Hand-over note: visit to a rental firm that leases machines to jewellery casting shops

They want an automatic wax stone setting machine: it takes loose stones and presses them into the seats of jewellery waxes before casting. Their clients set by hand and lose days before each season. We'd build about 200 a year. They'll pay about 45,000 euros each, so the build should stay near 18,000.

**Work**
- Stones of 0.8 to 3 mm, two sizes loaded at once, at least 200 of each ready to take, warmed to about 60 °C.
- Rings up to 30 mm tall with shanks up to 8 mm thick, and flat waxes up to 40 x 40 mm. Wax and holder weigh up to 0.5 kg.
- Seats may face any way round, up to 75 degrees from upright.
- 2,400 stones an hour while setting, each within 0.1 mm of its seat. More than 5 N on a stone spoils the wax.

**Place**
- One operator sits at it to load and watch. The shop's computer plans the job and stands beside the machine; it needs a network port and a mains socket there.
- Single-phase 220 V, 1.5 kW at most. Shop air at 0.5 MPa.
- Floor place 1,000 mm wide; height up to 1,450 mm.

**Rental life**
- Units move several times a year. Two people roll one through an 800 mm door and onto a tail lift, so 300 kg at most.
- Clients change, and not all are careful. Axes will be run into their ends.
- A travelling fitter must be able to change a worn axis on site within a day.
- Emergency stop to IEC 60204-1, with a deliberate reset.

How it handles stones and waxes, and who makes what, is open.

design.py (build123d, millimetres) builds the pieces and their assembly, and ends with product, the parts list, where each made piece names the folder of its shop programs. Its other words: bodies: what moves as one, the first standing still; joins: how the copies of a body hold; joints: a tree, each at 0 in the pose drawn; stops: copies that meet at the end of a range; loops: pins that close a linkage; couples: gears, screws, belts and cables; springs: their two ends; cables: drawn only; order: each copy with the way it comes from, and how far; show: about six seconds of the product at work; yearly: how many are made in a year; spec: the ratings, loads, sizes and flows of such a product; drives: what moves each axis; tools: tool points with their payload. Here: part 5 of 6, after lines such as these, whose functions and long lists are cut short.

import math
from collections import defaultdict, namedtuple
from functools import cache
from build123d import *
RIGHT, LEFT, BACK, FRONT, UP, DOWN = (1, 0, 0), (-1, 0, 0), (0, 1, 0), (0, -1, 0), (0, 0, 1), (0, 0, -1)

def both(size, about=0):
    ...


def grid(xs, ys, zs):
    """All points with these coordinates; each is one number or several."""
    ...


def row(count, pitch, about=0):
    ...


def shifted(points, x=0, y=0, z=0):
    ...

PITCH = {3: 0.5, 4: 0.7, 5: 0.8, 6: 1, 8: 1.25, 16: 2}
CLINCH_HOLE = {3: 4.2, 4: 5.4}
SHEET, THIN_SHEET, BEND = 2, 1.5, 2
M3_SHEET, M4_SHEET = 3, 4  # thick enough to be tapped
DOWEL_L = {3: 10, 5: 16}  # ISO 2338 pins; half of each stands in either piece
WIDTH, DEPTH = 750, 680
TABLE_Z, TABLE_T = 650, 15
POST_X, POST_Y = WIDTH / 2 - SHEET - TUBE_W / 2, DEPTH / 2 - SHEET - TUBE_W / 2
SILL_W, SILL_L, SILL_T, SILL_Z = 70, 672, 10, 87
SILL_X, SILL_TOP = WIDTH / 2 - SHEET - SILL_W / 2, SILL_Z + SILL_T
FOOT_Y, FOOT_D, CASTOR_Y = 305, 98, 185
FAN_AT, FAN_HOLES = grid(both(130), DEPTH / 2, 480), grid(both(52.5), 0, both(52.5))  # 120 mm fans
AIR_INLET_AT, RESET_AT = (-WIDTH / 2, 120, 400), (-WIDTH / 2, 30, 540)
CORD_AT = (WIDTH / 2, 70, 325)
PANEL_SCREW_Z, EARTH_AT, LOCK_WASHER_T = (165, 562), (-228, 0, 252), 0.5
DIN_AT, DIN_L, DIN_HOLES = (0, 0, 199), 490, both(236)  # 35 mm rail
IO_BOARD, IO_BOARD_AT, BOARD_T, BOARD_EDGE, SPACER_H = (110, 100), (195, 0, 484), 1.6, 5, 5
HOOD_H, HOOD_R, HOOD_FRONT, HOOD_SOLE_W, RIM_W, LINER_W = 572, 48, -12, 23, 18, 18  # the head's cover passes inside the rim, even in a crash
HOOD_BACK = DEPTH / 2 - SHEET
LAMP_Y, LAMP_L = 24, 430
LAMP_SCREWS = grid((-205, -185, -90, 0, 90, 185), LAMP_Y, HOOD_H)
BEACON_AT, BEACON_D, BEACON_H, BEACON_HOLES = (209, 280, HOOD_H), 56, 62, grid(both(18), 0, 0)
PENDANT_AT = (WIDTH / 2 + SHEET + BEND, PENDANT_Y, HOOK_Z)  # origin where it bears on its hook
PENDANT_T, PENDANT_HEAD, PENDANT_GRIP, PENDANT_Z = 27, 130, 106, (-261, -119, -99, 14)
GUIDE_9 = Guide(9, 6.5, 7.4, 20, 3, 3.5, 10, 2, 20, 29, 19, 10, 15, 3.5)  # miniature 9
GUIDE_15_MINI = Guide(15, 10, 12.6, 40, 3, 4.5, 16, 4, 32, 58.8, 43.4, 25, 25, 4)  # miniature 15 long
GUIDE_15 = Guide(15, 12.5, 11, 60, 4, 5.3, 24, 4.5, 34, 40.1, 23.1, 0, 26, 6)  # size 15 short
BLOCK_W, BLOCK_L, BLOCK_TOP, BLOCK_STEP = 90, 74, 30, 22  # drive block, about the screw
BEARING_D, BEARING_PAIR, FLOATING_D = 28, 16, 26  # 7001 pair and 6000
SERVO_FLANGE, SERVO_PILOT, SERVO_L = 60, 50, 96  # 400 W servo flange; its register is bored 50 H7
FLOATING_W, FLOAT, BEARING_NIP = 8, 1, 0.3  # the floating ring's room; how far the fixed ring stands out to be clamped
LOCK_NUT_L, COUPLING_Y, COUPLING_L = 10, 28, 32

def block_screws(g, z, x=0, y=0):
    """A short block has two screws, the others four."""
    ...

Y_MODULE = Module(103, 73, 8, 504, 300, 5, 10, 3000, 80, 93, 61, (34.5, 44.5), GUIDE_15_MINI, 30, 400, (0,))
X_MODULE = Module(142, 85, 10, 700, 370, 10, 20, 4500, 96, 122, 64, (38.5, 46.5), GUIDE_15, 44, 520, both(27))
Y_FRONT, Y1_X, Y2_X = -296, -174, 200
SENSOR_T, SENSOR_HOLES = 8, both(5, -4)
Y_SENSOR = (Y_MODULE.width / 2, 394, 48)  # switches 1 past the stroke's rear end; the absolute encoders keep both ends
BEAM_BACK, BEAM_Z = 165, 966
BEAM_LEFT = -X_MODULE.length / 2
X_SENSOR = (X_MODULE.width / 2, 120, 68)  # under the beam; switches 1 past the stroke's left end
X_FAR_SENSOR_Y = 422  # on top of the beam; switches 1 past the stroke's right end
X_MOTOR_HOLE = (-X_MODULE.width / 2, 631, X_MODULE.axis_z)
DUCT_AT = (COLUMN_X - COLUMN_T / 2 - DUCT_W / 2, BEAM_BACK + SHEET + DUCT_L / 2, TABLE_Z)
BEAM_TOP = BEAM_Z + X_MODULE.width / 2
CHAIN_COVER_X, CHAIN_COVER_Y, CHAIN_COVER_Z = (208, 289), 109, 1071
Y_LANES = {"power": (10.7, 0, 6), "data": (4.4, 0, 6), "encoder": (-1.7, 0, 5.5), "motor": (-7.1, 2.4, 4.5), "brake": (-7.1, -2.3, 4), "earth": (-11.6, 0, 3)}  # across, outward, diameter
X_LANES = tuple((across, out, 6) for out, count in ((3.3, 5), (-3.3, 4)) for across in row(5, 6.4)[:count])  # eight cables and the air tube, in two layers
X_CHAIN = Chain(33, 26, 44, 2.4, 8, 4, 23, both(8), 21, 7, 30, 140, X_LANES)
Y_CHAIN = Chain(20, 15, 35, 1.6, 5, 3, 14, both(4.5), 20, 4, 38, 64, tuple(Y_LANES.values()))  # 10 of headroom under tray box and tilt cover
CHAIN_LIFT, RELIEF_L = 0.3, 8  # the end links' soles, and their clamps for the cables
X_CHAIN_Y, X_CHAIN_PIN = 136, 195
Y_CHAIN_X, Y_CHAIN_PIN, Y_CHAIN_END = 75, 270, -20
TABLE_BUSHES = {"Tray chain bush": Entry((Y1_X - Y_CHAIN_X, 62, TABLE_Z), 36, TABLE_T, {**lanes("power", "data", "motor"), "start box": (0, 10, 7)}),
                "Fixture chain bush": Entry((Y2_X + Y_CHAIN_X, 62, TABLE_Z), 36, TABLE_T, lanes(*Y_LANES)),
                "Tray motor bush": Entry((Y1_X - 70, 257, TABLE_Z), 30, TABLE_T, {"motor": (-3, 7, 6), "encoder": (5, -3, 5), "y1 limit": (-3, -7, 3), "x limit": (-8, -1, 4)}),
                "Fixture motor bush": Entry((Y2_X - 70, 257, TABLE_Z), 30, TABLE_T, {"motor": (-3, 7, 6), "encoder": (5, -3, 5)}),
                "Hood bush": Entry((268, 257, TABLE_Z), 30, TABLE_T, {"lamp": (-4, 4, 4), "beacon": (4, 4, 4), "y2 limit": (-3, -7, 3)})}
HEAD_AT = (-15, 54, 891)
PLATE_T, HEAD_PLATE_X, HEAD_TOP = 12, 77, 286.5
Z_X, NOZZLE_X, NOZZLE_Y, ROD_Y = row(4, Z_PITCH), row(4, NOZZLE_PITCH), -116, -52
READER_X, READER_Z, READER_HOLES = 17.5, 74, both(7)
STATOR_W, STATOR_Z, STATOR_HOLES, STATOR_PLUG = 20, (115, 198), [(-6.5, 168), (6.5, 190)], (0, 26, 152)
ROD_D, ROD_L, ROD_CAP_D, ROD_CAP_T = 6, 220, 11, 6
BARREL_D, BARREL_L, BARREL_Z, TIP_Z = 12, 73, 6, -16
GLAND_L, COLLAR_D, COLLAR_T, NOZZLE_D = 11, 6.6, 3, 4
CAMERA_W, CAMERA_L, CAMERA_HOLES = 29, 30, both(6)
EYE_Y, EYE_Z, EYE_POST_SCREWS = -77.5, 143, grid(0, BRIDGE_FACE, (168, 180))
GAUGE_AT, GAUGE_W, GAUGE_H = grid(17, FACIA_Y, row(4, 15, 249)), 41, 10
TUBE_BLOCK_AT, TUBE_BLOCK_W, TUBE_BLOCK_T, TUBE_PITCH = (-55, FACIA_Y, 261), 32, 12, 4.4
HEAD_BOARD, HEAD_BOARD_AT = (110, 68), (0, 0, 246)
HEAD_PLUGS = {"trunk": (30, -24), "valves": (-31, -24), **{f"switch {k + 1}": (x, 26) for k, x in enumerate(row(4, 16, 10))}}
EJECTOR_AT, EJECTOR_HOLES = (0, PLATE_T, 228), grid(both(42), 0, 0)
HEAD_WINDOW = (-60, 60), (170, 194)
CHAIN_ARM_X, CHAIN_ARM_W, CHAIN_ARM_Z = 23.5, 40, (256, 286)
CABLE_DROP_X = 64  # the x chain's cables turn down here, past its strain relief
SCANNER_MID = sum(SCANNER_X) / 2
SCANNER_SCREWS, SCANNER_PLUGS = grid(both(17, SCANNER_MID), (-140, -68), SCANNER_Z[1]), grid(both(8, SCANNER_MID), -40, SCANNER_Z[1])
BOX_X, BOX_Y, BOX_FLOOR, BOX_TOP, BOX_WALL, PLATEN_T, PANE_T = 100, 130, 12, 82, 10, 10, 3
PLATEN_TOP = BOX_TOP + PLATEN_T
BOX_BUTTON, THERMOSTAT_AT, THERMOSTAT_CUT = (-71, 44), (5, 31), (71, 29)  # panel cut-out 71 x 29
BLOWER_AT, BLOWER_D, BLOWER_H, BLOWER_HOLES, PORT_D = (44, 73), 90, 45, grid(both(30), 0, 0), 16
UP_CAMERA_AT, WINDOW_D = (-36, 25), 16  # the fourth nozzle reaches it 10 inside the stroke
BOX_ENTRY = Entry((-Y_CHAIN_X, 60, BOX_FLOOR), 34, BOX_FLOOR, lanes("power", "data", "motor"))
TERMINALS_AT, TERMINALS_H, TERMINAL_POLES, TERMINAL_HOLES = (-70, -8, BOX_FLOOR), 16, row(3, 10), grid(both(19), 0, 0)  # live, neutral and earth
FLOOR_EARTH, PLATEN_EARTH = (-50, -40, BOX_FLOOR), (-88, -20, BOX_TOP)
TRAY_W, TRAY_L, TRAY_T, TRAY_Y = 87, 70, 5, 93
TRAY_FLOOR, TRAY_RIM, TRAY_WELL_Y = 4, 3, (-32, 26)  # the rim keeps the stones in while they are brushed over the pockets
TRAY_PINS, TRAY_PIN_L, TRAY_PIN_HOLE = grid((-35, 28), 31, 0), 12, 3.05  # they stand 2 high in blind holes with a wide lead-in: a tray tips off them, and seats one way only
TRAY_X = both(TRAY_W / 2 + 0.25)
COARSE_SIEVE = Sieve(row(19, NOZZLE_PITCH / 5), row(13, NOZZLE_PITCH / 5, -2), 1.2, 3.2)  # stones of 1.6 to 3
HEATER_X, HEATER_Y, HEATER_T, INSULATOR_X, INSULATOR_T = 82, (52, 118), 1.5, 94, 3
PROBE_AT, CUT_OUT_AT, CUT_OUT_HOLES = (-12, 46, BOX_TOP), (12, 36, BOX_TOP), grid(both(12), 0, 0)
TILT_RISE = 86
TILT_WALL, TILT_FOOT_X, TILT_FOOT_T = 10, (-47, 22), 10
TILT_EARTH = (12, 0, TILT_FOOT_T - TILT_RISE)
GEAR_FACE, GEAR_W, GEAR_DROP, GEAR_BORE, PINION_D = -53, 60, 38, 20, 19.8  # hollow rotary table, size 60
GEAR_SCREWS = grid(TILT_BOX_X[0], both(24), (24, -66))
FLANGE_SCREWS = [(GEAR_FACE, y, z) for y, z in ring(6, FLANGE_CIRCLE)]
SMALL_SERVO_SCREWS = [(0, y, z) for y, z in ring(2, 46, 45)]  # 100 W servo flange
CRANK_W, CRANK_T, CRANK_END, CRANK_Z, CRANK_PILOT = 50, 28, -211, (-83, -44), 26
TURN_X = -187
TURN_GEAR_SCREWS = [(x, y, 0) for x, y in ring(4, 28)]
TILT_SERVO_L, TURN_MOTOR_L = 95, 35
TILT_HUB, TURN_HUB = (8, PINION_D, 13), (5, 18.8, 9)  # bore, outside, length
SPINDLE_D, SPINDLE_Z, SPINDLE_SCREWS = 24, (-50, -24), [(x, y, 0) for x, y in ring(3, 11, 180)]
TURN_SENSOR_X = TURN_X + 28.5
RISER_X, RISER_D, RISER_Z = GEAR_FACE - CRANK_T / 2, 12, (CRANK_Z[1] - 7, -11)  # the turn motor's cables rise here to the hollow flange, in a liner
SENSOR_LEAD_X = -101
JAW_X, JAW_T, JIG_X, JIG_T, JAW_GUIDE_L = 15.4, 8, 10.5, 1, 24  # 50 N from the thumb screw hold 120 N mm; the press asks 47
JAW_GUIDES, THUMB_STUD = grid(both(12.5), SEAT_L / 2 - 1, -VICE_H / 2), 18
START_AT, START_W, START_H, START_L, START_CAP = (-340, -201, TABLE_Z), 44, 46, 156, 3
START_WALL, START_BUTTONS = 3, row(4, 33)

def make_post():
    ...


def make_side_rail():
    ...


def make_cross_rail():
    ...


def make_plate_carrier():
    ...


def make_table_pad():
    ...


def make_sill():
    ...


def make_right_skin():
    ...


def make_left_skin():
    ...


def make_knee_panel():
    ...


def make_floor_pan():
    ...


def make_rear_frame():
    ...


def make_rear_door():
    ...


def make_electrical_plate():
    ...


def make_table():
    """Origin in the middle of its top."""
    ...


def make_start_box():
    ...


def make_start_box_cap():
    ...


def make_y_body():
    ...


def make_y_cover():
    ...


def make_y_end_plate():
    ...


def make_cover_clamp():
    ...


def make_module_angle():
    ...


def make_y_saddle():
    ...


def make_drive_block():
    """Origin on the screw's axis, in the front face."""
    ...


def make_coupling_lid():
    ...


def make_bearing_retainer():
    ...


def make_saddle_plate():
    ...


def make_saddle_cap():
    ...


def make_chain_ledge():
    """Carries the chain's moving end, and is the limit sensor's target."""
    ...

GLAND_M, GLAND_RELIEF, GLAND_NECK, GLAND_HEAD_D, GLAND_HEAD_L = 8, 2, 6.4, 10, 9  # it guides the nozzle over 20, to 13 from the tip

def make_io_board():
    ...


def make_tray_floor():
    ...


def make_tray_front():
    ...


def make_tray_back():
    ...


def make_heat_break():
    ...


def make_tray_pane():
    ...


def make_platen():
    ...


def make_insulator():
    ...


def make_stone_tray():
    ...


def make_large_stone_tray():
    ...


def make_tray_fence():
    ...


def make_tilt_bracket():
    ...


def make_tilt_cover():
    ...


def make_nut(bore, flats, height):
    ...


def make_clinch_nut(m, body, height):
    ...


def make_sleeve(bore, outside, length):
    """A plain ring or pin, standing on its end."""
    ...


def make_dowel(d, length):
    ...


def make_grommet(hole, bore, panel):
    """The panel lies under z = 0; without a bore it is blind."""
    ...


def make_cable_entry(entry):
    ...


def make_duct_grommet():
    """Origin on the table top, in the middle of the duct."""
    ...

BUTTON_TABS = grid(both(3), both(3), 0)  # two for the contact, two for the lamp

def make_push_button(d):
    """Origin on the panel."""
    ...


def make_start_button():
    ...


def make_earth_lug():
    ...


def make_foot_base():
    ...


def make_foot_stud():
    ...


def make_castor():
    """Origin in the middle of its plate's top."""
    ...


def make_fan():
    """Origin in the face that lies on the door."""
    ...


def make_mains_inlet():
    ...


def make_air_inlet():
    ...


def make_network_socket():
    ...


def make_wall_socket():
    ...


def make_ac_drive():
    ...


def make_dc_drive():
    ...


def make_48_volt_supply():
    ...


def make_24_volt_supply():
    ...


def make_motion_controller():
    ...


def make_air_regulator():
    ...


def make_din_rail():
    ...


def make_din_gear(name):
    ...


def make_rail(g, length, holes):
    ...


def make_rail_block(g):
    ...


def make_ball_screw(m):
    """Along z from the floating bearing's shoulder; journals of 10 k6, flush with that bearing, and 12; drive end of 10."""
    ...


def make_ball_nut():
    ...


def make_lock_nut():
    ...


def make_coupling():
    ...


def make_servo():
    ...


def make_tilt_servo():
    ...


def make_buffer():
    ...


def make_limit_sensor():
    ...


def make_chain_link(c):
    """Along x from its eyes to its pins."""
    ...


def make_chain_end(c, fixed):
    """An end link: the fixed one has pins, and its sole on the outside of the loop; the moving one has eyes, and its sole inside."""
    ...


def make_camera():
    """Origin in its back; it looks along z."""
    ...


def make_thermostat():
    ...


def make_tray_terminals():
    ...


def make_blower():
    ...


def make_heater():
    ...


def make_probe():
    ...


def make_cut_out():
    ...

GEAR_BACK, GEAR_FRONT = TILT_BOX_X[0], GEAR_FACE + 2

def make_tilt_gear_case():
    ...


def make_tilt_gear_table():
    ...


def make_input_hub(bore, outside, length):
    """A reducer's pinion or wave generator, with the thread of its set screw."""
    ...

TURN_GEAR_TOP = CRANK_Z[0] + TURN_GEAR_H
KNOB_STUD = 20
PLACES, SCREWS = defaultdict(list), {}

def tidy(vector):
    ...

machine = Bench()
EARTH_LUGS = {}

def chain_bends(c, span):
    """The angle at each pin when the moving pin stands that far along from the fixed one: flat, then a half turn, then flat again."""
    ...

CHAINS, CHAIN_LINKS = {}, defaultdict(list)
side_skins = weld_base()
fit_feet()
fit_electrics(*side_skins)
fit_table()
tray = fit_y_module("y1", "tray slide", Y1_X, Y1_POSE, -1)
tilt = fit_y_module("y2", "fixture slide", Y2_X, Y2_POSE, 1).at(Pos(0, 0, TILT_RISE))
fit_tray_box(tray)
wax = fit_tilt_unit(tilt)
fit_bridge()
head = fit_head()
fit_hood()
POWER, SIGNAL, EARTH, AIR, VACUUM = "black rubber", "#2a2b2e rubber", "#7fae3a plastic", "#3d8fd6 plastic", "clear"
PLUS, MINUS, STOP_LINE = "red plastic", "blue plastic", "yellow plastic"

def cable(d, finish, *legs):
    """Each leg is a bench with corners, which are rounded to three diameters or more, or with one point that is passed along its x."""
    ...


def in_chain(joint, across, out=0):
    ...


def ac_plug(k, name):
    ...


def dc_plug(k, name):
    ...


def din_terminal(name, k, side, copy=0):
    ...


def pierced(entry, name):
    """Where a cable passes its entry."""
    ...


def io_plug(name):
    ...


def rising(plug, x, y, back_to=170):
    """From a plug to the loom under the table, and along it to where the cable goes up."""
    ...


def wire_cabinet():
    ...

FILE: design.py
def wire_hood():
    x, y, z = Vector(PENDANT_AT) + Vector(PENDANT_T / 2 + 1, 0, TABLE_Z + PENDANT_Z[0] - 44)
    end, (wall, inlet_y, inlet_z) = din_terminal("Terminal row", 11, -1), CORD_AT
    cable(10, POWER, (machine, (x, y, z), (x, y, z - 15), (x + 3, -25, 610), (x + 8, 44, 430), (x + 16, inlet_y, inlet_z), (wall + 2, inlet_y, inlet_z)),
          (machine, (wall - 10, inlet_y, inlet_z), (300, inlet_y, inlet_z), (270, 150, end[2] + 60), (end[0], 120, end[2]), end))
    corner, roof = (WIDTH / 2 - 22, HOOD_BACK - 16), TABLE_Z + HOOD_H
    for name, u, top in (("lamp", -4, [(corner[0] - 4, LAMP_Y, roof - 30), (LAMP_L / 2 + 40, LAMP_Y, roof - 8), (LAMP_L / 2, LAMP_Y, roof - 8)]),
                         ("beacon", 4, [(*BEACON_AT[:2], roof - 30), (*BEACON_AT[:2], roof)])):
        x, y = pierced(TABLE_BUSHES["Hood bush"], name)
        cable(4, SIGNAL, (*rising(io_plug(name), x, y), (x, y, TABLE_Z + 20), (corner[0] + u, corner[1], TABLE_Z + 20), (corner[0] + u, corner[1], roof - 30), *top))
    x, y = pierced(TABLE_BUSHES["Tray chain bush"], "start box")
    box = START_AT[0], START_AT[1] + START_L / 2, TABLE_Z + START_H / 2
    cable(7, POWER, (*rising(io_plug("start box"), x, y), (x, y, box[2] + 22), (box[0], y - 20, box[2]), box))
    tabs = [(u, y + v, START_H - 28) for y in START_BUTTONS for u, v, _ in BUTTON_TABS[1::2]]
    for (u, y, z), core in zip(tabs, (-4.2, 4.2, -3, 3, -1.8, 1.8, -0.6, 0.6)):  # its cores, two to each button
        cable(1.2, SIGNAL, (machine.at(Pos(START_AT)), (core / 2, START_L / 2, START_H / 2), (core, START_L / 2 - 6, START_H / 2), (u + core, START_L / 2 - 15, 9), (u, y, 9), (u, y, z)))


def wire_modules():
    left, right, hood = (TABLE_BUSHES[name] for name in ("Tray motor bush", "Fixture motor bush", "Hood bush"))
    for k, (joint, x, side, bush, sensor_bush) in enumerate((("y1", Y1_X, -1, left, left), ("y2", Y2_X, 1, right, hood))):
        motor, encoder, z, rear = pierced(bush, "motor"), pierced(bush, "encoder"), TABLE_Z + Y_MODULE.axis_z, Y_FRONT + Y_MODULE.block_y + BLOCK_L + SERVO_L
        cable(6, POWER, (*rising(ac_plug(k, "motor"), *motor), (*motor, z), (x - SERVO_FLANGE / 2 - 10, rear - 31, z)))
        cable(5, SIGNAL, (*rising(ac_plug(k, "encoder"), *encoder), (*encoder, z + 12), (encoder[0], rear - 10, z + 6), (x - SERVO_FLANGE / 2 - 8, rear - 10, z)))
        sensor, lane = (x + side * (Y_SENSOR[0] + SENSOR_T / 2), Y_FRONT + Y_SENSOR[1], TABLE_Z + Y_SENSOR[2] - 14), pierced(sensor_bush, f"{joint} limit")
        cable(3, POWER, (*rising(io_plug(f"{joint} limit"), *lane), (*lane, TABLE_Z + 16), (sensor[0], DUCT_AT[1] + 34, TABLE_Z + 8), (sensor[0], sensor[1] + 20, TABLE_Z + 5), (*sensor[:2], TABLE_Z + 20), sensor))
    lane, sensor = pierced(left, "x limit"), (BEAM_LEFT + X_SENSOR[1], BEAM_BACK - X_SENSOR[2] + 14, BEAM_Z - X_SENSOR[0] - SENSOR_T / 2)
    cable(4, POWER, (*rising(io_plug("x limit"), *lane), (*lane, TABLE_Z + 30), (-271, 208, TABLE_Z + 70), (-271, 208, sensor[2] - 4), (sensor[0], 140, sensor[2]), sensor))
    lane, gap, z = (DUCT_AT[0] - 6, DUCT_AT[1] - 17), CHAIN_COVER_Y + THIN_SHEET + 1.75, BEAM_TOP + 3
    cable(3, POWER, (*rising(io_plug("x limit"), *lane), (*lane, z + 22), (lane[0] - 12, gap, z + 22), (CHAIN_COVER_X[0] + 15, gap, z), (BEAM_LEFT + X_FAR_SENSOR_Y + 60, gap, z),
                     (BEAM_LEFT + X_FAR_SENSOR_Y + 25, gap - 5, z), (BEAM_LEFT + X_FAR_SENSOR_Y + 8, gap - 5, z)))
    x, y, over, axis = BEAM_LEFT + X_MOTOR_HOLE[1], BEAM_BACK - X_MODULE.axis_z, CHAIN_COVER_Z - 9, BEAM_Z + SERVO_FLANGE / 2
    rear = BEAM_LEFT + X_MODULE.block_y + BLOCK_L + SERVO_L
    cable(6, POWER, (*rising(ac_plug(2, "motor"), x, DUCT_AT[1] + 10), (x, DUCT_AT[1] + 10, over), (x, y - 3, over), (x, y - 3, axis + 5), (rear - 38, y - 3, axis + 5)))
    cable(5, SIGNAL, (*rising(ac_plug(2, "encoder"), x, DUCT_AT[1] - 10), (x, DUCT_AT[1] - 10, over - 7), (x, y + 4, over - 7), (x, y + 4, axis + 24), (rear - 10, y, axis + 24), (rear - 10, y, axis + 8)))


def y_chain_cable(finish, plug, joint, lane, bench, *corners, onward=()):
    """From the cabinet through its entry and its lane of a y chain to the slide; a corner's None keeps the lane's place."""
    (across, out, d), side = Y_LANES[lane], 1 if joint == "y2" else -1
    x, y = pierced(TABLE_BUSHES["Fixture chain bush" if side > 0 else "Tray chain bush"], lane)
    middle, pin = TABLE_Z + Y_CHAIN.height / 2 + CHAIN_LIFT, Y_FRONT + Y_CHAIN_PIN
    start = side * Y_CHAIN_X - across, Y_CHAIN_END - Y_CHAIN.reach, middle + Y_CHAIN.rise + out - bench.point((0, 0, 0))[2]
    corners = [tuple(kept if v is None else v for v, kept in zip(corner, start)) for corner in corners]
    cable(d, finish, (*rising(plug, x, y), (x, y, TABLE_Z + 4.5 * d + 2), (x, pin + 39, middle - out), (x, pin, middle - out)), *in_chain(joint, across, out), (bench, start, *corners), *onward)


def wire_tray():
    live, neutral, earth = [(TERMINALS_AT[0] + u, TERMINALS_AT[1] - 5, BOX_FLOOR + TERMINALS_H) for u in TERMINAL_POLES]
    feed, eye = (neutral[0], TERMINALS_AT[1] + 5, neutral[2]), (UP_CAMERA_AT[0] - CAMERA_W / 2, UP_CAMERA_AT[1] + 5, 34)
    for finish, plug, lane, high, inside in ((POWER, din_terminal("Terminal row", 2, 1), "power", 58, [(*feed[:2], 58), feed]),
                                             (SIGNAL, din_terminal("Network switch", 0, 1), "data", 36, [eye]),
                                             (SIGNAL, io_plug("blower"), "motor", 46, [(BLOWER_AT[0] - BLOWER_D / 2, BLOWER_AT[1], 46)])):
        y = pierced(BOX_ENTRY, lane)[1]
        y_chain_cable(finish, plug, "y1", lane, tray, (None, y, None), (None, y, high), *inside)
    tabs = [(BOX_BUTTON[0] + u, 28 - BOX_Y, BOX_BUTTON[1] + v) for u, v, _ in BUTTON_TABS]
    terminal = [(THERMOSTAT_AT[0] + u, 70 - BOX_Y, THERMOSTAT_AT[1]) for u in row(4, 15)]
    cut_out = [(CUT_OUT_AT[0], CUT_OUT_AT[1] + v, BOX_TOP - 11) for v in both(14)]
    mat = [(u, HEATER_Y[0], BOX_TOP - HEATER_T) for u in (CUT_OUT_AT[0] + 22, -22)]
    probe = PROBE_AT[0], PROBE_AT[1] - 21, BOX_TOP - 3
    for finish, clamp, tab in ((POWER, live, tabs[0]), (MINUS, neutral, tabs[1])):
        cable(2.5, finish, (tray, clamp, (*clamp[:2], tab[2]), (tab[0], tab[1] + 20, tab[2]), tab))
    for tab, y in ((tabs[2], -46), (tabs[3], -38)):  # the switched live, and from there to the button's lamp
        cable(2.5, POWER, (tray, tab, (tab[0], y, tab[2]), (terminal[0][0], y, terminal[0][2]), terminal[0]))
    cable(2.5, MINUS, (tray, neutral, (*neutral[:2], 42), (terminal[1][0], -30, terminal[1][2]), terminal[1]))
    cable(2.5, POWER, (tray, terminal[2], (terminal[2][0], -40, terminal[2][2]), (cut_out[0][0], 0, cut_out[0][2]), cut_out[0]))
    cable(2.5, POWER, (tray, cut_out[1], (cut_out[1][0], 66, 70), (mat[0][0] - 4, 66, 62), (mat[0][0], 28, 62), (mat[0][0], 28, mat[0][2]), mat[0]))
    cable(2.5, MINUS, (tray, terminal[1], (terminal[1][0], -46, terminal[1][2] + 2), (mat[1][0], 10, 79), (mat[1][0], 30, mat[1][2]), mat[1]))
    cable(2.5, SIGNAL, (tray, terminal[3], (terminal[3][0], -30, terminal[3][2]), (probe[0], 5, probe[2] - 1), probe))
    cable(2.5, EARTH, (tray, earth, (*earth[:2], 38), (FLOOR_EARTH[0], -88, 34), (FLOOR_EARTH[0], -88, BOX_FLOOR + 4)), EARTH_LUGS["tray floor"])
    cable(2.5, EARTH, (tray, earth, (*earth[:2], 58), (PLATEN_EARTH[0], -70, 60), (PLATEN_EARTH[0], -70, BOX_TOP - 4)), EARTH_LUGS["platen"])


def wire_fixture():
    """The cables rise between saddle plate and cover, clear of the cover's edge."""
    rear, plugs, gate = GEAR_BACK + TILT_SERVO_L, 25 - GEAR_DROP, -TILT_RISE
    y_chain_cable(POWER, ac_plug(3, "motor"), "y2", "power", tilt, (None, 4, None), (60.5, 13, gate), (rear - 28, 30, -58), (rear - 28, 30, plugs), (rear - 28, 8, plugs))
    y_chain_cable(SIGNAL, ac_plug(3, "encoder"), "y2", "data", tilt, (None, 6, None), (61.5, 21, gate - 4), (rear - 12, 28, -62), (rear - 12, 28, plugs), (rear - 12, 7, plugs))
    y_chain_cable(STOP_LINE, din_terminal("Terminal row", 6, -1), "y2", "brake", tilt, (None, 24, None), (57, 39, gate - 10), (55, 40, -76), (rear - 36, 38, -56), (rear - 36, 38, plugs), (rear - 35, 8, plugs))
    y_chain_cable(EARTH, din_terminal("Terminal row", 3, 1), "y2", "earth", tilt, (None, 8, None), (78, 8, gate - 8), (61, 2, gate - 8), (61, 0, TILT_EARTH[2] + 4), onward=[EARTH_LUGS["tilt"]])
    lug, *lead = EARTH_LUGS["tilt"]
    cable(3, EARTH, (lug, *lead[::-1]), (tilt, (50, 0, TILT_EARTH[2] + 4), (61, 0, TILT_EARTH[2] + 4), (61, -30, TILT_EARTH[2] + 8), (58, -30, 20), (52, 39.5, 20), (32, 39.5, 20)), EARTH_LUGS["tilt cover"])
    arm, hollow, plug = tilt.at(body="tilt arm"), CRANK_Z[0] + 12, (TURN_X + 8, 24, CRANK_Z[0] - 29)
    for lane, turn, (x, y), riser, side in (("encoder", 12, (62, 29), (61.5, 31), -2.4), ("motor", 19, (62.5, 35), (61.5, 38), 2.8)):
        y_chain_cable(SIGNAL, dc_plug(4, "motor"), "y2", lane, tilt, (None, turn, None), (x, y, gate - 7), (*riser, -66), (*riser, 5), (12, side, 5), (GEAR_BACK + TILT_WALL, side, 5),
                      onward=[(arm, (GEAR_FRONT + 4, side, 5), (RISER_X, side, 5), (RISER_X, side, hollow), (TURN_X + 52, side, hollow), (TURN_X + 52 - side, plug[1], plug[2] + side), (*plug[:2], plug[2] + side))])
    z = CRANK_Z[1] + SENSOR_T / 2
    cable(3, POWER, (arm, (TURN_SENSOR_X + 14, 0, z), (SENSOR_LEAD_X, 0, z), (SENSOR_LEAD_X, 0, z - 21), (TURN_X + 42, 11, z - 21), (TURN_X + 42, 14, plug[2] + 14), (TURN_X + 26, 29, plug[2]), (plug[0], 26, plug[2])))


def into_x_chain(start, n):
    """Lane n of nine, up the duct, through the chain, and down behind the head."""
    across, out, _ = X_LANES[n]
    x, y, z = DUCT_AT[0] - 5 - out, DUCT_AT[1] + 2 + across, BEAM_TOP + X_CHAIN.height / 2 + CHAIN_LIFT
    lane, top = X_CHAIN_Y + across - HEAD_AT[1], z + X_CHAIN.rise + out - HEAD_AT[2]
    return ([(*start(x, y), (x, y, z - out), (x, X_CHAIN_Y + across, z - out), (X_CHAIN_PIN, X_CHAIN_Y + across, z - out)), *in_chain("x", across, out)],
            [(CHAIN_ARM_X - X_CHAIN.reach, lane, top), (CABLE_DROP_X + out, lane, top)])


def head_cable(d, finish, start, n, down_to, *corners):
    legs, exit_ = into_x_chain(start if callable(start) else lambda x, y: rising(start, x, y), n)
    cable(d, finish, *legs, (head, *exit_, (*exit_[-1][:2], down_to), *corners))


def wire_head():
    low, high, face = HEAD_WINDOW[1][0] + 6, HEAD_WINDOW[1][1] - 7, -SPACER_H - BOARD_T
    plugs = {name: (x, face - 4, HEAD_BOARD_AT[2] + y) for name, (x, y) in HEAD_PLUGS.items()}
    for k, x in enumerate(Z_X):
        y, z = ROD_Y + STATOR_PLUG[1], STATOR_PLUG[2]
        head_cable(6, SIGNAL, dc_plug(k, "motor"), 5 + k, high, (x, 40 + 5 * k, high), (x, y, high), (x, y, z))
        cable(3, SIGNAL, (head, (x + READER_X, -12, READER_Z + 12), (x + READER_X, -12, 110), (x + READER_X, y, z - 22), (x + READER_X, y, z - 6), (x + 5, y, z - 6)))
    x, y, z = plugs["trunk"]
    slant, drop = 225, CABLE_DROP_X + X_LANES[0][1]  # the two lowest cables come down ahead of the chain's lower run
    head_cable(6, SIGNAL, io_plug("head"), 0, slant, (drop, 38, low), (x, 20, low), (x, y, low), (x, y, z - 10))
    head_cable(6, SIGNAL, din_terminal("Network switch", 1, 1), 1, slant, (drop, 46, low), (0, 46, low), (0, -20, low), (0, -20, 215), (0, EYE_Y, 215), (0, EYE_Y, EYE_Z + CAMERA_L / 2))
    for n, (x, y, z), plug in zip((3, 4), SCANNER_PLUGS, (din_terminal("Network switch", 0, 1), din_terminal("Terminal row", 7, 1))):
        head_cable(6, POWER, plug, n, 250, (86 + 4 * (n - 3), 56, 240), (x, y + 22, z + 92), (x, y, z + 62), (x, y, z + 30))
    port, inlet = (AIR_INLET_AT[0] + 22, *AIR_INLET_AT[1:]), (44, PLATE_T + 12, EJECTOR_AT[2] + 12)
    head_cable(6, AIR, lambda x, y: (machine, port, (port[0] + 50, *port[1:]), (port[0] + 70, 225, 500), (x - 60, 225, 540), (x, y, 560)), 2, inlet[2], (66, *inlet[1:]), inlet)
    x, y, z = plugs["valves"]
    cable(4, SIGNAL, (head, (x, y, z - 10), (x, y, low), (x, 14, low), (-47, 32, low), (-47, 32, EJECTOR_AT[2]), (-34, 32, EJECTOR_AT[2])))
    guide_x, front, guide_z = TUBE_BLOCK_AT
    for k, ((x, _, z), outlet, u) in enumerate(zip(GAUGE_AT, row(4, 17), row(4, TUBE_PITCH, guide_x))):
        rear, plug, y = front + 28, plugs[f"switch {k + 1}"], front + 26 - TUBE_PITCH * k
        for aside, colour in zip(row(3, 2), (PLUS, SIGNAL, MINUS)):
            cable(1.2, colour, (head.at(Pos(aside, 0, 0)), (x - 12, rear, z), (x - 12, -40, z), (plug[0], -27, plug[2]), plug))
        cable(4, VACUUM, (head, (outlet, PLATE_T + 16, EJECTOR_AT[2] - 28), (outlet, PLATE_T + 16, low), (outlet, -23, low), (outlet, -23, z - 12), (x + 14, -40, z), (x + 14, rear, z)))
        fitting, loop, knee = Vector(NOZZLE_X[k], NOZZLE_Y, BARREL_Z + BARREL_L + 17), 172, Vector(u, front - 25, guide_z)  # the loop pays out the nozzle's stroke
        cable(4, VACUUM, (head, (x - GAUGE_W / 2 + 1, y, z), (-17, y, z), (-17, y, loop), (u, front + 16, loop), (u, front + 16, guide_z), knee, knee + (fitting - knee) / 6),
              (head.at(body=f"nozzle slide {k + 1}"), fitting + (knee - fitting) / 4, fitting + Vector(0, 0, 12), fitting))


wire_cabinet()
wire_hood()
wire_modules()
wire_tray()
wire_fixture()
wire_head()


# ======== The machine at work
def working_cycle():
    """It scans the wax, checks the nozzles over the upward camera, picks four stones and sets them."""
    table, stones, eye = wax.point((0, 0, 0)), tray.point((TRAY_X[1] + COARSE_SIEVE.xs[1] - NOZZLE_X[0], TRAY_Y + COARSE_SIEVE.ys[6], PLATEN_TOP + TRAY_FLOOR)), tray.point((*UP_CAMERA_AT, 0))
    centre, line = head.point((0, NOZZLE_Y, TIP_Z)), head.point((SCANNER_MID, -146, 0))
    nozzles = [f"z{k + 1}" for k in range(len(Z_X))]
    pick, press = stones[2] - centre[2] + 1, table[2] - centre[2] + 14
    moves = [({"x": table[0] - line[0], "y2": line[1] - table[1] - 25}, 0.5), ({"y2": line[1] - table[1] + 25, "b": 30}, 0.6),
             ({"x": eye[0] - centre[0] - NOZZLE_X[0], "y1": centre[1] - eye[1], "b": 0}, 0.6), ({"x": eye[0] - centre[0] - NOZZLE_X[-1]}, 0.3),
             ({"x": stones[0] - centre[0], "y1": centre[1] - stones[1]}, 0.4),
             (dict.fromkeys(nozzles, pick), 0.25), (dict.fromkeys(nozzles, 0), 0.25)]
    for nozzle, x, tilt_to, turn_to in zip(nozzles, NOZZLE_X, (0, 45, -45, 20), (0, 90, -90, 45)):
        moves += [({"x": table[0] - centre[0] - x, "y2": centre[1] - table[1], "a": tilt_to, "b": turn_to}, 0.5), ({nozzle: press + abs(tilt_to) / 9}, 0.15), ({nozzle: 0}, 0.15)]
    return moves + [(dict.fromkeys(("x", "y1", "y2", "a", "b"), 0), 0.5)]


def show():
    now, steps = defaultdict(float), []
    for goal, seconds in working_cycle():
        count = max([1] + [math.ceil(abs(goal[joint] - now[joint]) / (0.2 * CHAINS[joint][0].pitch)) for joint in goal if joint in CHAINS])
        for k in range(1, count + 1):
            move = {joint: round(now[joint] + (to - now[joint]) * k / count, 2) for joint, to in goal.items()}
            for joint, (c, span) in CHAINS.items():
                if joint in goal:
                    bends = zip(chain_bends(c, span + move[joint]), chain_bends(c, span))
                    move |= {f"{joint} link {n}": round(bend - drawn, 3) for n, (bend, drawn) in enumerate(bends) if c.flat <= n < c.links}
            steps.append({"move": move, "seconds": round(seconds / count, 3), "steady": count > 1})
        now.update(goal)
    return steps


# ======== Pieces
WHITE, BLACK, BRIGHT, STEEL = "#e4e3dd paint", "#1b1c1e paint", "aluminium", "bright steel"
SHEET_STEEL, PLATE_STEEL, ALLOY, PROFILE = "steel DC01", "mild steel S235", "aluminium 6061-T6", "aluminium 6063-T6"


def made(material, finish, *names):
    return {name: {"folder": name.lower().replace(" ", "_"), "material": material, "finish": finish} for name in names}


def thread(male, d, start, way, length, pitch=None):
    return {"male": male, "d": d, "pitch": pitch or PITCH[d], "from": tidy(start), "to": tidy(Vector(start) + Vector(way) * length)}


def tapped(d, points, way, depth):
    return [thread(False, d, p, way, depth) for p in points]


def bought(name, material, finish, grams, threads=()):
    return {"bought": name, "material": material, "finish": finish, "grams": grams, **({"threads": list(threads)} if threads else {})}


def hub_thread(bore, outside, length):
    return tapped(3, [(bore / 2, 0, length - 4)], RIGHT, (outside - bore) / 2)


def guide_pieces(kind, name, g, rail_grams, block_grams):
    holes = tapped(g.screw, block_screws(g, g.top), DOWN, g.thread_depth)
    return {f"{kind} rail": bought(name, "bearing steel", "ground steel", rail_grams), f"{kind} rail block": bought(name, "bearing steel", "ground steel", block_grams, holes)}


def screw_pieces(kind, m, grams):
    name = f"ball screw and nut 16 x {m.lead}, thread {m.block_y:g} long, C5, with self-lubricating wipers"
    return {f"{kind} ball screw": bought(name, "bearing steel", STEEL, grams, [thread(True, 12, (0, 0, m.block_y + BEARING_PAIR), UP, LOCK_NUT_L + 1, 1)]),
            f"{kind} ball nut": bought(name, "bearing steel", "grey steel", 241)}


def chain_pieces(kind, c, grams):
    name = f"energy chain {c.height} x {c.width}, pitch {c.pitch}, R{c.rise // 2}"
    return {f"{kind} chain {part}": bought(f"{name}, {part}" + " with strain relief" * (part != "link"), "PA6-GF30", "black plastic", grams) for part in ("link", "fixed end", "moving end")}


def entry_piece(entry):
    sizes = ", ".join(f"{d:g}" for *_, d in entry.cables.values())
    return bought(f"snap-in membrane cable grommet with grip, IP65, hole {entry.hole}, {entry.panel} mm panel, for cables of {sizes}", "rubber", "black rubber", round(entry.hole ** 2 * entry.panel / 1000))


def panel_part(piece, name, d, flats, height, grams, material="stainless steel"):
    return {piece: bought(name, material, STEEL, grams, [thread(True, d, (0, 0, 0), DOWN, 18, 1)]),
            f"{piece} nut": bought(f"hex lock nut M{d}x1, {flats} across flats, {height} high", "brass", "nickel", round(0.0085 * height * (0.85 * flats ** 2 - 0.785 * d ** 2), 1), [thread(False, d, (0, 0, 0), UP, height, 1)])}


STANDARDS = {"Cap": "ISO4762", "Button": "ISO7380", "Sunk": "ISO10642", "Set": "ISO4026"}
FOOT = "levelling foot M16 x 80, base 98, 800 kg"
SERVO, TILT_SERVO = "AC servo motor 220 V 400 W, 1.27 N m, 3000 rpm and 5000 at most, absolute encoder", "AC servo motor 220 V 100 W, 0.32 N m, 3000 rpm, absolute encoder and 24 V brake"
Z_MOTOR, TURN_MOTOR = "tubular linear servo motor 48 V, 6.2 N, 18.4 N peak, rod 6 with 0.5 air gap", "closed-loop servo motor NEMA 17, 48 V 30 W, 0.1 N m, 3000 rpm, with encoder"
TILT_GEAR, TURN_GEAR = "hollow rotary table reducer 60, 18 to 1, 5 N m, 10 peak, crossed roller bearing, sealed", "strain wave reducer unit 8, 50 to 1, 1.8 N m, with output bearing, sealed"
FIXED_BEARING, PENDANT, BEACON = "angular contact bearing pair 7001 DF, 12 x 28 x 16", "teach pendant 24 V with emergency stop and key switch", "LED beacon 24 V 2 W, three colours"

PIECES = {
    **made(PLATE_STEEL, WHITE, "Sill", "Post", "Side rail", "Cross rail", "Plate carrier", "Table pad", "Cable duct", "Hatch"),
    **made(SHEET_STEEL, WHITE, "Floor pan", "Knee panel", "Left skin", "Right skin", "Rear frame", "Rear door", "Hood shell", "Hood rim", "Rim liner",
           "Back frame", "Back cover", "Pendant hook", "Chain guard", "Chain cover", "Chain arm", "Head cover", "Tilt cover"),
    **made(SHEET_STEEL, BLACK, "Chain ledge"),
    **made(SHEET_STEEL, "zinc steel", "Home flag", "Switch bracket"),
    **made(PLATE_STEEL, "zinc steel", "Electrical plate"),
    **made(PLATE_STEEL, "chrome", "Table"),
    **made(PROFILE, BRIGHT, "Y body", "Y cover", "Beam base", "Beam spine", "Beam top cover", "Beam bottom cover", "Beam front cover"),
    **made(PROFILE, "#7d889c paint", "Start box"),
    **made(ALLOY, "#7d889c paint", "Start box cap"),
    **made(ALLOY, BRIGHT, "Y end plate", "Module angle", "Y saddle", "X saddle", "Drive block", "Bearing retainer", "Saddle plate", "Beam end plate", "Column", "Carriage plate", "Head plate",
           "Stop bar", "Motor bridge", "Z slide", "Rod cap", "Camera post", "Tray floor", "Tray front", "Tray back", "Platen", "Tray fence", "Tilt bracket", "Tilt arm", "Turn spindle"),
    **made(ALLOY, "#1d1e21 anodised", "Outer nozzle arm", "Inner nozzle arm", "Nozzle barrel", "Scanner back", "Scanner shelf", "Scanner strut", "Stone tray", "Large stone tray", "Jig seat", "Wax table", "Wax jaw"),
    **made("stainless steel 304", "stainless steel", "Cover clamp", "Coupling lid", "Saddle cap", "Return spring", "Tip spring"),
    **made("stainless steel 303", "stainless steel", "Nozzle"),
    **made("brass C360", "nickel", "Nozzle gland"),
    **made("acetal (POM)", "white plastic", "Tube block"),
    **made("acrylic", "clear", "Tray pane"),
    **made("phenolic laminate", "#8a5a2b plastic", "Insulator", "Heat break"),
    **made("rubber NBR", "black rubber", "Stop pad"),
    **made("silicone", "#3a3f46 rubber", "Wax jig"),
    **made("FR4", "green", "Head board", "IO board"),
    **{name: {"bought": f"{STANDARDS[kind]} M{m}x{length}"} for name, (kind, m, length) in SCREWS.items()},
    **{f"Clinch nut M{m}": {"bought": f"CLINCH M{m}"} for m in CLINCH_HOLE},
    "Foot nut": {"bought": "ISO4032 M16"},
    "Earth nut": {"bought": "ISO4032 M4"},
    "Tray pin": {"bought": f"ISO2338 3x{TRAY_PIN_L}"},
    "Jaw guide": {"bought": f"ISO2338 3x{JAW_GUIDE_L}"},
    **{f"Dowel {d}x{length}": {"bought": f"ISO2338 {d}x{length}"} for d, length in DOWEL_L.items()},
    "Floating bearing outer": {"bought": "BEARING 6000"},
    "Floating bearing inner": {"bought": "BEARING 6000"},
    "Foot base": bought(FOOT, "PA6-GF30", "black plastic", 110),
    "Foot stud": bought(FOOT, "steel", "zinc steel", 190, [thread(True, 16, (0, 0, 62), UP, 78)]),
    "Castor": bought("swivel castor with brake, 63 x 28 nylon, plate 64 x 70, 120 kg", "steel", BLACK, 480),
    "Fan": bought("axial fan 120 x 120 x 25, 24 V 3 W", "PBT-GF30", "black plastic", 150, tapped(4, FAN_HOLES, FRONT, 10)),
    "Mains inlet": bought("IEC appliance inlet with switch and fuse, C14, 250 V 10 A, snap-in", "PA6 V0", "black plastic", 30),
    **panel_part("Air inlet", "bulkhead push-in union for 6 mm tube", 14, 17, 4, 30),
    **panel_part("Network socket", "bulkhead network coupler RJ45, M20", 20, 24, 3, 35),
    **panel_part("Reset button", "flush metal button M19, momentary, lit, 24 V 5 A", 19, 22, 2.5, 20),

    "Start button": bought("flush snap-in button 19 with metal bezel, momentary, 24 V 5 A", "PA6", STEEL, 12),
    "Hatch knob": bought("pull knob 14 with stud M4 x 4", "PA6", "white plastic", 2, [thread(True, 4, (0, 0, 0), DOWN, M4_SHEET)]),
    **panel_part("Heater button", "flush insulated button M22 with metal bezel, latching, lit, 250 V 5 A", 22, 26, 2.5, 16, "PA6 V0"),
    "Wall socket": bought("wall socket 86 x 86, 250 V 10 A", "PC V0", "white plastic", 90),
    "Cord grommet": bought("snap-in cord grommet with grip, hole 14, cord 10, 2 mm panel", "rubber", "black rubber", 1),
    "Start box grommet": bought("snap-in cord grommet with grip, hole 12, cord 8, 3 mm panel", "rubber", "black rubber", 1),
    "Beam grommet": bought("snap-in grommet, hole 18, bore 14, 4 mm panel", "rubber", "black rubber", 1),
    "Blind grommet": bought("snap-in blind grommet, hole 12, 3 mm panel", "rubber", "#7d889c rubber", 1),
    **{name: entry_piece(bush) for name, bush in TABLE_BUSHES.items()},
    "Duct grommet": bought("flanged edge strip 2 x 17, cut to 140 long", "rubber", "black rubber", 7),
    "Tray grommet": entry_piece(BOX_ENTRY),
    "Tray terminals": bought("terminal block, three poles, 250 V 10 A, with mounting ears", "PA6 V0", "grey plastic", 20),
    "Insulator spacer": bought("spacer sleeve 3.2 x 6 x 1.5", "stainless steel", STEEL, 0.3),
    "Riser liner": bought("nylon liner tube 12 x 10.8 x 40 with rounded ends", "PA6", "white plastic", 1),
    "Board spacer": bought("spacer sleeve 3.2 x 6 x 5", "PA6", "white plastic", 0.2),
    "AC servo drive": bought("AC servo drive 220 V 400 W, 2.8 A, 10 A peak, EtherCAT, safe torque off", "PC-ABS V0", "#3b3f45 plastic", 800),
    "DC servo drive": bought("servo drive 48 V, 3 A, 9 A peak, EtherCAT, safe torque off", "aluminium", BLACK, 250),
    "Supply 48 V": bought("switching supply with mounting ears, 230 V to 48 V, 350 W, 7.3 A", "aluminium", BRIGHT, 760),
    "Supply 24 V": bought("switching supply with mounting ears, 230 V to 24 V, 150 W, 6.5 A", "aluminium", BRIGHT, 480),
    "Motion controller": bought("motion controller for 12 axes, 24 V 10 W, EtherCAT", "steel", "#2f4a73 paint", 600),
    "Air regulator": bought("filter regulator with shut-off, gauge and drain, 0.05 to 0.7 MPa, tubes 8 in and 6 out", "aluminium", "#c9ccd0 paint", 260),
    "Earth lug": bought("crimp ring lug M4 for 2.5 mm2 earth wire", "copper", "tin", 2),
    "Earth washer": bought("toothed lock washer M4, DIN 6797 A, 4.3 x 8 x 0.5", "spring steel", "zinc steel", 0.2),
    "DIN rail": bought(f"top-hat rail 35 x 7.5, {DIN_L} long", "zinc steel", "zinc steel", 165),
    "Breaker": bought("circuit breaker, two poles, 230 V C10", "PA6 V0", "white plastic", 220),
    "Socket breaker": bought("residual-current circuit breaker with overload trip, two poles, 230 V C2, 30 mA", "PA6 V0", "white plastic", 200),
    "Mains filter": bought("mains filter 250 V 10 A", "steel", "zinc steel", 300),
    "Contactor": bought("contactor 230 V 12 A, coil 24 V, with mirror contact", "PA6 V0", "#4a4d52 plastic", 480),
    "Safety relay": bought("safety relay 24 V, two channels, monitored reset, four instant and four delayed contacts", "PA6 V0", "yellow plastic", 380),
    "Network switch": bought("network switch 24 V 15 W, five ports with power over Ethernet", "steel", "#3b3f45 paint", 250),
    "Terminal row": bought("terminal blocks 2.5 mm2, 24 A, with earth blocks", "PA6 V0", "grey plastic", 230),
    "Lamp": bought(f"LED light bar 24 V 8 W, {LAMP_L} long", "aluminium", "white plastic", 160, tapped(4, shifted(LAMP_SCREWS, y=-LAMP_Y, z=-HOOD_H), DOWN, 8)),
    "Beacon base": bought(BEACON, "ABS", "white plastic", 70, tapped(4, BEACON_HOLES, UP, 9)),
    "Beacon dome": bought(BEACON, "PC", "clear", 20),
    "Pendant": bought(PENDANT, "ABS", "#1f2226 plastic", 620),
    "Pendant screen": bought(PENDANT, "glass", "#8d9094 plastic", 20),
    "Pendant function keys": bought(PENDANT, "silicone", "#3d8fd6 plastic", 3),
    "Pendant jog keys": bought(PENDANT, "silicone", "#9a9c9e plastic", 5),
    "Stop button": bought(PENDANT, "PA6", "red plastic", 15),
    "Key switch": bought(PENDANT, "zinc", "chrome", 20),
    **guide_pieces("X", "profile rail and carriage 15, short, 520 long, 5.35 kN, with self-lubricating wipers", GUIDE_15, 650, 90),
    **guide_pieces("Y", "profile rail and carriage miniature 15, long, 400 long, 6.37 kN, with self-lubricating wipers", GUIDE_15_MINI, 424, 92),
    **guide_pieces("Z", "profile rail and carriage miniature 9, standard, 84 long, 1.86 kN, light preload", GUIDE_9, 32, 16),
    **screw_pieces("X", X_MODULE, 820),
    **screw_pieces("Y", Y_MODULE, 670),
    **chain_pieces("X", X_CHAIN, 14),
    **chain_pieces("Y", Y_CHAIN, 4),
    "Fixed bearing outer": bought(FIXED_BEARING, "bearing steel", "ground steel", 30),
    "Fixed bearing inner": bought(FIXED_BEARING, "bearing steel", "ground steel", 14),
    "Wave washer": bought("wave spring washer for a 26 mm bearing, 20.5 x 25.5, 2 free, 1 fitted, 40 N", "spring steel", "blackened steel", 0.5),
    "Lock nut": bought("self-locking bearing nut M12x1, 10 high, hexagon 17", "steel", "blackened steel", 12, [thread(False, 12, (0, 0, 0), UP, LOCK_NUT_L, 1)]),
    "Coupling": bought("disc coupling 30 x 32 with clamp hubs, bores 10 and 14, 4 N m", "aluminium", BRIGHT, 50),
    "Servo 400 W": bought(SERVO, "aluminium", BLACK, 1130),
    "Servo 400 W shaft": bought(SERVO, "steel", STEEL, 69),
    "Buffer": bought("polyurethane rubber buffer 16 x 20 with stud M4, 80 Shore A, 9 J", "rubber", "black rubber", 7, [thread(True, 4, (0, 0, 0), DOWN, 6)]),
    "Limit sensor": bought("inductive proximity sensor 24 V, flat, 3 mm", "PBT-GF30", "black plastic", 12),
    "Z motor stator": bought(Z_MOTOR, "aluminium", BLACK, 110),
    "Z motor rod": bought(Z_MOTOR, "stainless steel", "blackened steel", 44, tapped(3, [(0, 0, 0)], UP, 8) + tapped(3, [(0, 0, ROD_L)], DOWN, 8)),
    "Rod washer": bought("large washer ISO7093 M3, 9 x 0.8", "mild steel", "blackened steel", 0.35),
    "Scale reader": bought("linear encoder read head 5 V, 1 micron", "zinc", BLACK, 10),
    "Scale tape": bought("magnetic scale tape 5 x 1, self-adhesive", "stainless steel", "blackened steel", 2),
    "Tube fitting": bought("push-in fitting M5 for 4 mm tube", "brass", "nickel", 4, [thread(True, 5, (0, 0, 0), DOWN, 4)]),
    "Camera": bought("network camera 29 x 29 with lens and ring light, power over Ethernet, 3 W", "aluminium", BLACK, 80,
                     tapped(3, grid(CAMERA_HOLES, 0, 0), UP, 6) + tapped(3, grid(0, CAMERA_W / 2, [CAMERA_L / 2 + z for z in CAMERA_HOLES]), FRONT, 6)),
    "Camera window": bought("glass window 16 x 2", "glass", "clear", 1),
    "Vacuum switch": bought("digital in-line vacuum switch 24 V, 0 to -100 kPa, snap-in", "PBT-GF30", "#3d8fd6 plastic", 20),
    "Ejector block": bought("vacuum ejector manifold, four stations with supply and blow-off valves 24 V 1 W", "aluminium", "#c9ccd0 paint", 280),
    "Scanner": bought("blue laser line profiler 2K, 19 kHz, 24 V 12 W", "aluminium", "#26272a paint", 900, tapped(4, SCANNER_SCREWS, DOWN, 10)),
    "Thermostat": bought("panel temperature controller 77 x 35, 220 V, relay 10 A, snap-in", "ABS V0", "#1c2433 plastic", 120),
    "Blower": bought("suction blower 24 V 15 W, 90 x 45", "PBT-GF30", "#d9d5c8 plastic", 230, tapped(4, BLOWER_HOLES, UP, 10)),
    "Heater": bought("self-adhesive silicone heating mat 220 V 100 W with thermal fuse at 120 C", "silicone", "#c4502d rubber", 25),
    "Probe": bought("NTC temperature probe with ring lug", "brass", "nickel", 3),
    "Thermal fuse": bought("bimetal thermal cut-out 250 V 10 A, opens at 90 C, reset by hand", "aluminium", BRIGHT, 6),
    "Tilt gear case": bought(TILT_GEAR, "aluminium", BLACK, 280, tapped(4, GEAR_SCREWS + shifted(SMALL_SERVO_SCREWS, GEAR_BACK, 0, -GEAR_DROP), LEFT, 9)),
    "Tilt gear table": bought(TILT_GEAR, "steel", "blackened steel", 180, tapped(4, FLANGE_SCREWS, RIGHT, 9)),
    "Tilt gear pinion": bought(TILT_GEAR, "steel", STEEL, 25, hub_thread(*TILT_HUB)),
    "Tilt servo": bought(TILT_SERVO, "aluminium", BLACK, 580),
    "Tilt servo shaft": bought(TILT_SERVO, "steel", STEEL, 17),
    "Turn gear case": bought(TURN_GEAR, "steel", "grey steel", 80, tapped(3, shifted(TURN_GEAR_SCREWS, z=TURN_GEAR_TOP), DOWN, 7)),
    "Turn flexspline": bought(TURN_GEAR, "steel", STEEL, 35, tapped(3, shifted(SPINDLE_SCREWS, z=SPINDLE_Z[0]), DOWN, 8)),
    "Turn wave generator": bought(TURN_GEAR, "steel", STEEL, 16, hub_thread(*TURN_HUB)),
    "Turn motor shields": bought(TURN_MOTOR, "aluminium", BRIGHT, 114),
    "Turn motor stator": bought(TURN_MOTOR, "steel", BLACK, 110),
    "Turn motor shaft": bought(TURN_MOTOR, "steel", STEEL, 6),
    "Clamp knob": bought("knurled knob 24 with stud M5 x 17", "PA6", "black plastic", 9, [thread(True, 5, (0, 0, 0), UP, KNOB_STUD - 3)]),
    "Thumb screw": bought(f"knurled thumb screw M3 x {THUMB_STUD}, head 6.4", "steel", "blackened steel", 2.4, [thread(True, 3, (0, 0, 0), UP, THUMB_STUD)]),
}
PIECES["Sill"]["threads"] = tapped(16, grid(POST_X - SILL_X, both(FOOT_Y), 0), UP, SILL_T)
PIECES["Nozzle barrel"]["threads"] = [thread(False, GLAND_M, (0, 0, 0), UP, GLAND_L + GLAND_RELIEF)]
PIECES["Nozzle gland"]["threads"] = [thread(True, GLAND_M, (0, 0, GLAND_RELIEF), UP, GLAND_L - GLAND_RELIEF)]


if __name__ == "__main__":
    assembly = Compound(children=[
        *[place * make_sill() for place in PLACES["Sill"]],  # Sill
        *[place * make_floor_pan() for place in PLACES["Floor pan"]],  # Floor pan
        *[place * make_post() for place in PLACES["Post"]],  # Post
        *[place * make_cross_rail() for place in PLACES["Cross rail"]],  # Cross rail
        *[place * make_side_rail() for place in PLACES["Side rail"]],  # Side rail
        *[place * make_table_pad() for place in PLACES["Table pad"]],  # Table pad
        *[place * make_plate_carrier() for place in PLACES["Plate carrier"]],  # Plate carrier
        *[place * make_knee_panel() for place in PLACES["Knee panel"]],  # Knee panel
        *[place * make_clinch_nut(4, 7.9, 2) for place in PLACES["Clinch nut M4"]],  # Clinch nut M4
        *[place * make_left_skin() for place in PLACES["Left skin"]],  # Left skin
        *[place * make_right_skin() for place in PLACES["Right skin"]],  # Right skin
        *[place * make_rear_frame() for place in PLACES["Rear frame"]],  # Rear frame
        *[place * make_castor() for place in PLACES["Castor"]],  # Castor
        *[place * make_foot_base() for place in PLACES["Foot base"]],  # Foot base
        *[place * make_foot_stud() for place in PLACES["Foot stud"]],  # Foot stud
        *[place * make_nut(16, 24, 14.8) for place in PLACES["Foot nut"]],  # Foot nut
        *[place * make_earth_lug() for place in PLACES["Earth lug"]],  # Earth lug
        *[place * make_sleeve(4.3, 8, LOCK_WASHER_T) for place in PLACES["Earth washer"]],  # Earth washer
        *[place * make_electrical_plate() for place in PLACES["Electrical plate"]],  # Electrical plate
        *[place * make_ac_drive() for place in PLACES["AC servo drive"]],  # AC servo drive
        *[place * make_dc_drive() for place in PLACES["DC servo drive"]],  # DC servo drive
        *[place * make_48_volt_supply() for place in PLACES["Supply 48 V"]],  # Supply 48 V
        *[place * make_24_volt_supply() for place in PLACES["Supply 24 V"]],  # Supply 24 V
        *[place * make_motion_controller() for place in PLACES["Motion controller"]],  # Motion controller
        *[place * make_air_regulator() for place in PLACES["Air regulator"]],  # Air regulator
        *[place * make_sleeve(3.2, 6, SPACER_H) for place in PLACES["Board spacer"]],  # Board spacer
        *[place * make_io_board() for place in PLACES["IO board"]],  # IO board
        *[place * make_din_rail() for place in PLACES["DIN rail"]],  # DIN rail
        *[place * make_din_gear("Terminal row") for place in PLACES["Terminal row"]],  # Terminal row
        *[place * make_din_gear("Network switch") for place in PLACES["Network switch"]],  # Network switch
        *[place * make_din_gear("Safety relay") for place in PLACES["Safety relay"]],  # Safety relay
        *[place * make_din_gear("Contactor") for place in PLACES["Contactor"]],  # Contactor
        *[place * make_din_gear("Mains filter") for place in PLACES["Mains filter"]],  # Mains filter
        *[place * make_din_gear("Breaker") for place in PLACES["Breaker"]],  # Breaker
        *[place * make_din_gear("Socket breaker") for place in PLACES["Socket breaker"]],  # Socket breaker
        *[place * make_push_button(19) for place in PLACES["Reset button"]],  # Reset button
        *[place * make_nut(19, 22, 2.5) for place in PLACES["Reset button nut"]],  # Reset button nut
        *[place * make_mains_inlet() for place in PLACES["Mains inlet"]],  # Mains inlet
        *[place * make_air_inlet() for place in PLACES["Air inlet"]],  # Air inlet
        *[place * make_nut(14, 17, 4) for place in PLACES["Air inlet nut"]],  # Air inlet nut
        *[place * make_network_socket() for place in PLACES["Network socket"]],  # Network socket
        *[place * make_nut(20, 24, 3) for place in PLACES["Network socket nut"]],  # Network socket nut
        *[place * make_wall_socket() for place in PLACES["Wall socket"]],  # Wall socket
        *[place * make_grommet(14, 10, SHEET) for place in PLACES["Cord grommet"]],  # Cord grommet
        *[place * make_rear_door() for place in PLACES["Rear door"]],  # Rear door
        *[place * make_fan() for place in PLACES["Fan"]],  # Fan
        *[place * make_table() for place in PLACES["Table"]],  # Table
        *[place * make_duct_grommet() for place in PLACES["Duct grommet"]],  # Duct grommet
        *[place * make_cable_entry(TABLE_BUSHES["Tray chain bush"]) for place in PLACES["Tray chain bush"]],  # Tray chain bush
        *[place * make_cable_entry(TABLE_BUSHES["Fixture chain bush"]) for place in PLACES["Fixture chain bush"]],  # Fixture chain bush
        *[place * make_cable_entry(TABLE_BUSHES["Tray motor bush"]) for place in PLACES["Tray motor bush"]],  # Tray motor bush
        *[place * make_cable_entry(TABLE_BUSHES["Fixture motor bush"]) for place in PLACES["Fixture motor bush"]],  # Fixture motor bush
        *[place * make_cable_entry(TABLE_BUSHES["Hood bush"]) for place in PLACES["Hood bush"]],  # Hood bush
        *[place * make_start_box() for place in PLACES["Start box"]],  # Start box
        *[place * make_start_button() for place in PLACES["Start button"]],  # Start button
        *[place * make_start_box_cap() for place in PLACES["Start box cap"]],  # Start box cap
        *[place * make_grommet(12, 0, START_CAP) for place in PLACES["Blind grommet"]],  # Blind grommet
        *[place * make_grommet(12, 8, START_CAP) for place in PLACES["Start box grommet"]],  # Start box grommet
        *[place * make_y_body() for place in PLACES["Y body"]],  # Y body
        *[place * make_rail(GUIDE_15_MINI, Y_MODULE.rail_l, len(Y_MODULE.rail_holes)) for place in PLACES["Y rail"]],  # Y rail
        *[place * make_rail_block(GUIDE_15_MINI) for place in PLACES["Y rail block"]],  # Y rail block
        *[place * make_y_saddle() for place in PLACES["Y saddle"]],  # Y saddle
        *[place * make_ball_screw(Y_MODULE) for place in PLACES["Y ball screw"]],  # Y ball screw
        *[place * make_ball_nut() for place in PLACES["Y ball nut"]],  # Y ball nut
        *[place * make_drive_block() for place in PLACES["Drive block"]],  # Drive block
        *[place * make_sleeve(17.8, BEARING_D, BEARING_PAIR) for place in PLACES["Fixed bearing outer"]],  # Fixed bearing outer
        *[place * make_sleeve(12, 17.5, BEARING_PAIR) for place in PLACES["Fixed bearing inner"]],  # Fixed bearing inner
        *[place * make_bearing_retainer() for place in PLACES["Bearing retainer"]],  # Bearing retainer
        *[place * make_buffer() for place in PLACES["Buffer"]],  # Buffer
        *[place * make_lock_nut() for place in PLACES["Lock nut"]],  # Lock nut
        *[place * make_coupling() for place in PLACES["Coupling"]],  # Coupling
        *[place * make_servo() for place in PLACES["Servo 400 W"]],  # Servo 400 W
        *[place * make_sleeve(0, 14, 57) for place in PLACES["Servo 400 W shaft"]],  # Servo 400 W shaft
        *[place * make_sleeve(15.7, FLOATING_D, FLOATING_W) for place in PLACES["Floating bearing outer"]],  # Floating bearing outer
        *[place * make_sleeve(10, 15.1, FLOATING_W) for place in PLACES["Floating bearing inner"]],  # Floating bearing inner
        *[place * make_y_end_plate() for place in PLACES["Y end plate"]],  # Y end plate
        *[place * make_sleeve(20.5, 25.5, FLOAT) for place in PLACES["Wave washer"]],  # Wave washer
        *[place * make_y_cover() for place in PLACES["Y cover"]],  # Y cover
        *[place * make_coupling_lid() for place in PLACES["Coupling lid"]],  # Coupling lid
        *[place * make_saddle_cap() for place in PLACES["Saddle cap"]],  # Saddle cap
        *[place * make_cover_clamp() for place in PLACES["Cover clamp"]],  # Cover clamp
        *[place * make_module_angle() for place in PLACES["Module angle"]],  # Module angle
        *[place * make_limit_sensor() for place in PLACES["Limit sensor"]],  # Limit sensor
        *[place * make_saddle_plate() for place in PLACES["Saddle plate"]],  # Saddle plate
        *[place * make_chain_ledge() for place in PLACES["Chain ledge"]],  # Chain ledge
        *[place * make_chain_end(Y_CHAIN, True) for place in PLACES["Y chain fixed end"]],  # Y chain fixed end
        *[place * make_chain_link(Y_CHAIN) for place in PLACES["Y chain link"]],  # Y chain link
        *[place * make_chain_end(Y_CHAIN, False) for place in PLACES["Y chain moving end"]],  # Y chain moving end
        *[place * make_tray_floor() for place in PLACES["Tray floor"]],  # Tray floor
        *[place * make_cable_entry(BOX_ENTRY) for place in PLACES["Tray grommet"]],  # Tray grommet
        *[place * make_tray_terminals() for place in PLACES["Tray terminals"]],  # Tray terminals
        *[place * make_tray_front() for place in PLACES["Tray front"]],  # Tray front
        *[place * make_tray_back() for place in PLACES["Tray back"]],  # Tray back
        *[place * make_blower() for place in PLACES["Blower"]],  # Blower
        *[place * make_camera() for place in PLACES["Camera"]],  # Camera
        *[place * make_push_button(22) for place in PLACES["Heater button"]],  # Heater button
        *[place * make_nut(22, 26, 2.5) for place in PLACES["Heater button nut"]],  # Heater button nut
        *[place * make_thermostat() for place in PLACES["Thermostat"]],  # Thermostat
        *[place * make_platen() for place in PLACES["Platen"]],  # Platen
        *[place * make_dowel(3, TRAY_PIN_L) for place in PLACES["Tray pin"]],  # Tray pin
        *[place * make_sleeve(0, WINDOW_D, 2) for place in PLACES["Camera window"]],  # Camera window
        *[place * make_heater() for place in PLACES["Heater"]],  # Heater
        *[place * make_insulator() for place in PLACES["Insulator"]],  # Insulator
        *[place * make_sleeve(3.2, 6, HEATER_T) for place in PLACES["Insulator spacer"]],  # Insulator spacer
        *[place * make_probe() for place in PLACES["Probe"]],  # Probe
        *[place * make_cut_out() for place in PLACES["Thermal fuse"]],  # Thermal fuse
        *[place * make_heat_break() for place in PLACES["Heat break"]],  # Heat break
        *[place * make_tray_pane() for place in PLACES["Tray pane"]],  # Tray pane
        *[place * make_tray_fence() for place in PLACES["Tray fence"]],  # Tray fence
        *[place * make_stone_tray() for place in PLACES["Stone tray"]],  # Stone tray
        *[place * make_large_stone_tray() for place in PLACES["Large stone tray"]],  # Large stone tray
        *[place * make_tilt_bracket() for place in PLACES["Tilt bracket"]],  # Tilt bracket
        *[place * make_tilt_gear_case() for place in PLACES["Tilt gear case"]],  # Tilt gear case
        *[place * make_tilt_gear_table() for place in PLACES["Tilt gear table"]],  # Tilt gear table
        *[place * make_tilt_servo() for place in PLACES["Tilt servo"]],  # Tilt servo
        *[place * make_sleeve(0, 8, 42) for place in PLACES["Tilt servo shaft"]],  # Tilt servo shaft
        *[place * make_input_hub(*TILT_HUB) for place in PLACES["Tilt gear pinion"]],  # Tilt gear pinion
        *[place * make_tilt_cover() for place in PLACES["Tilt cover"]],  # Tilt cover
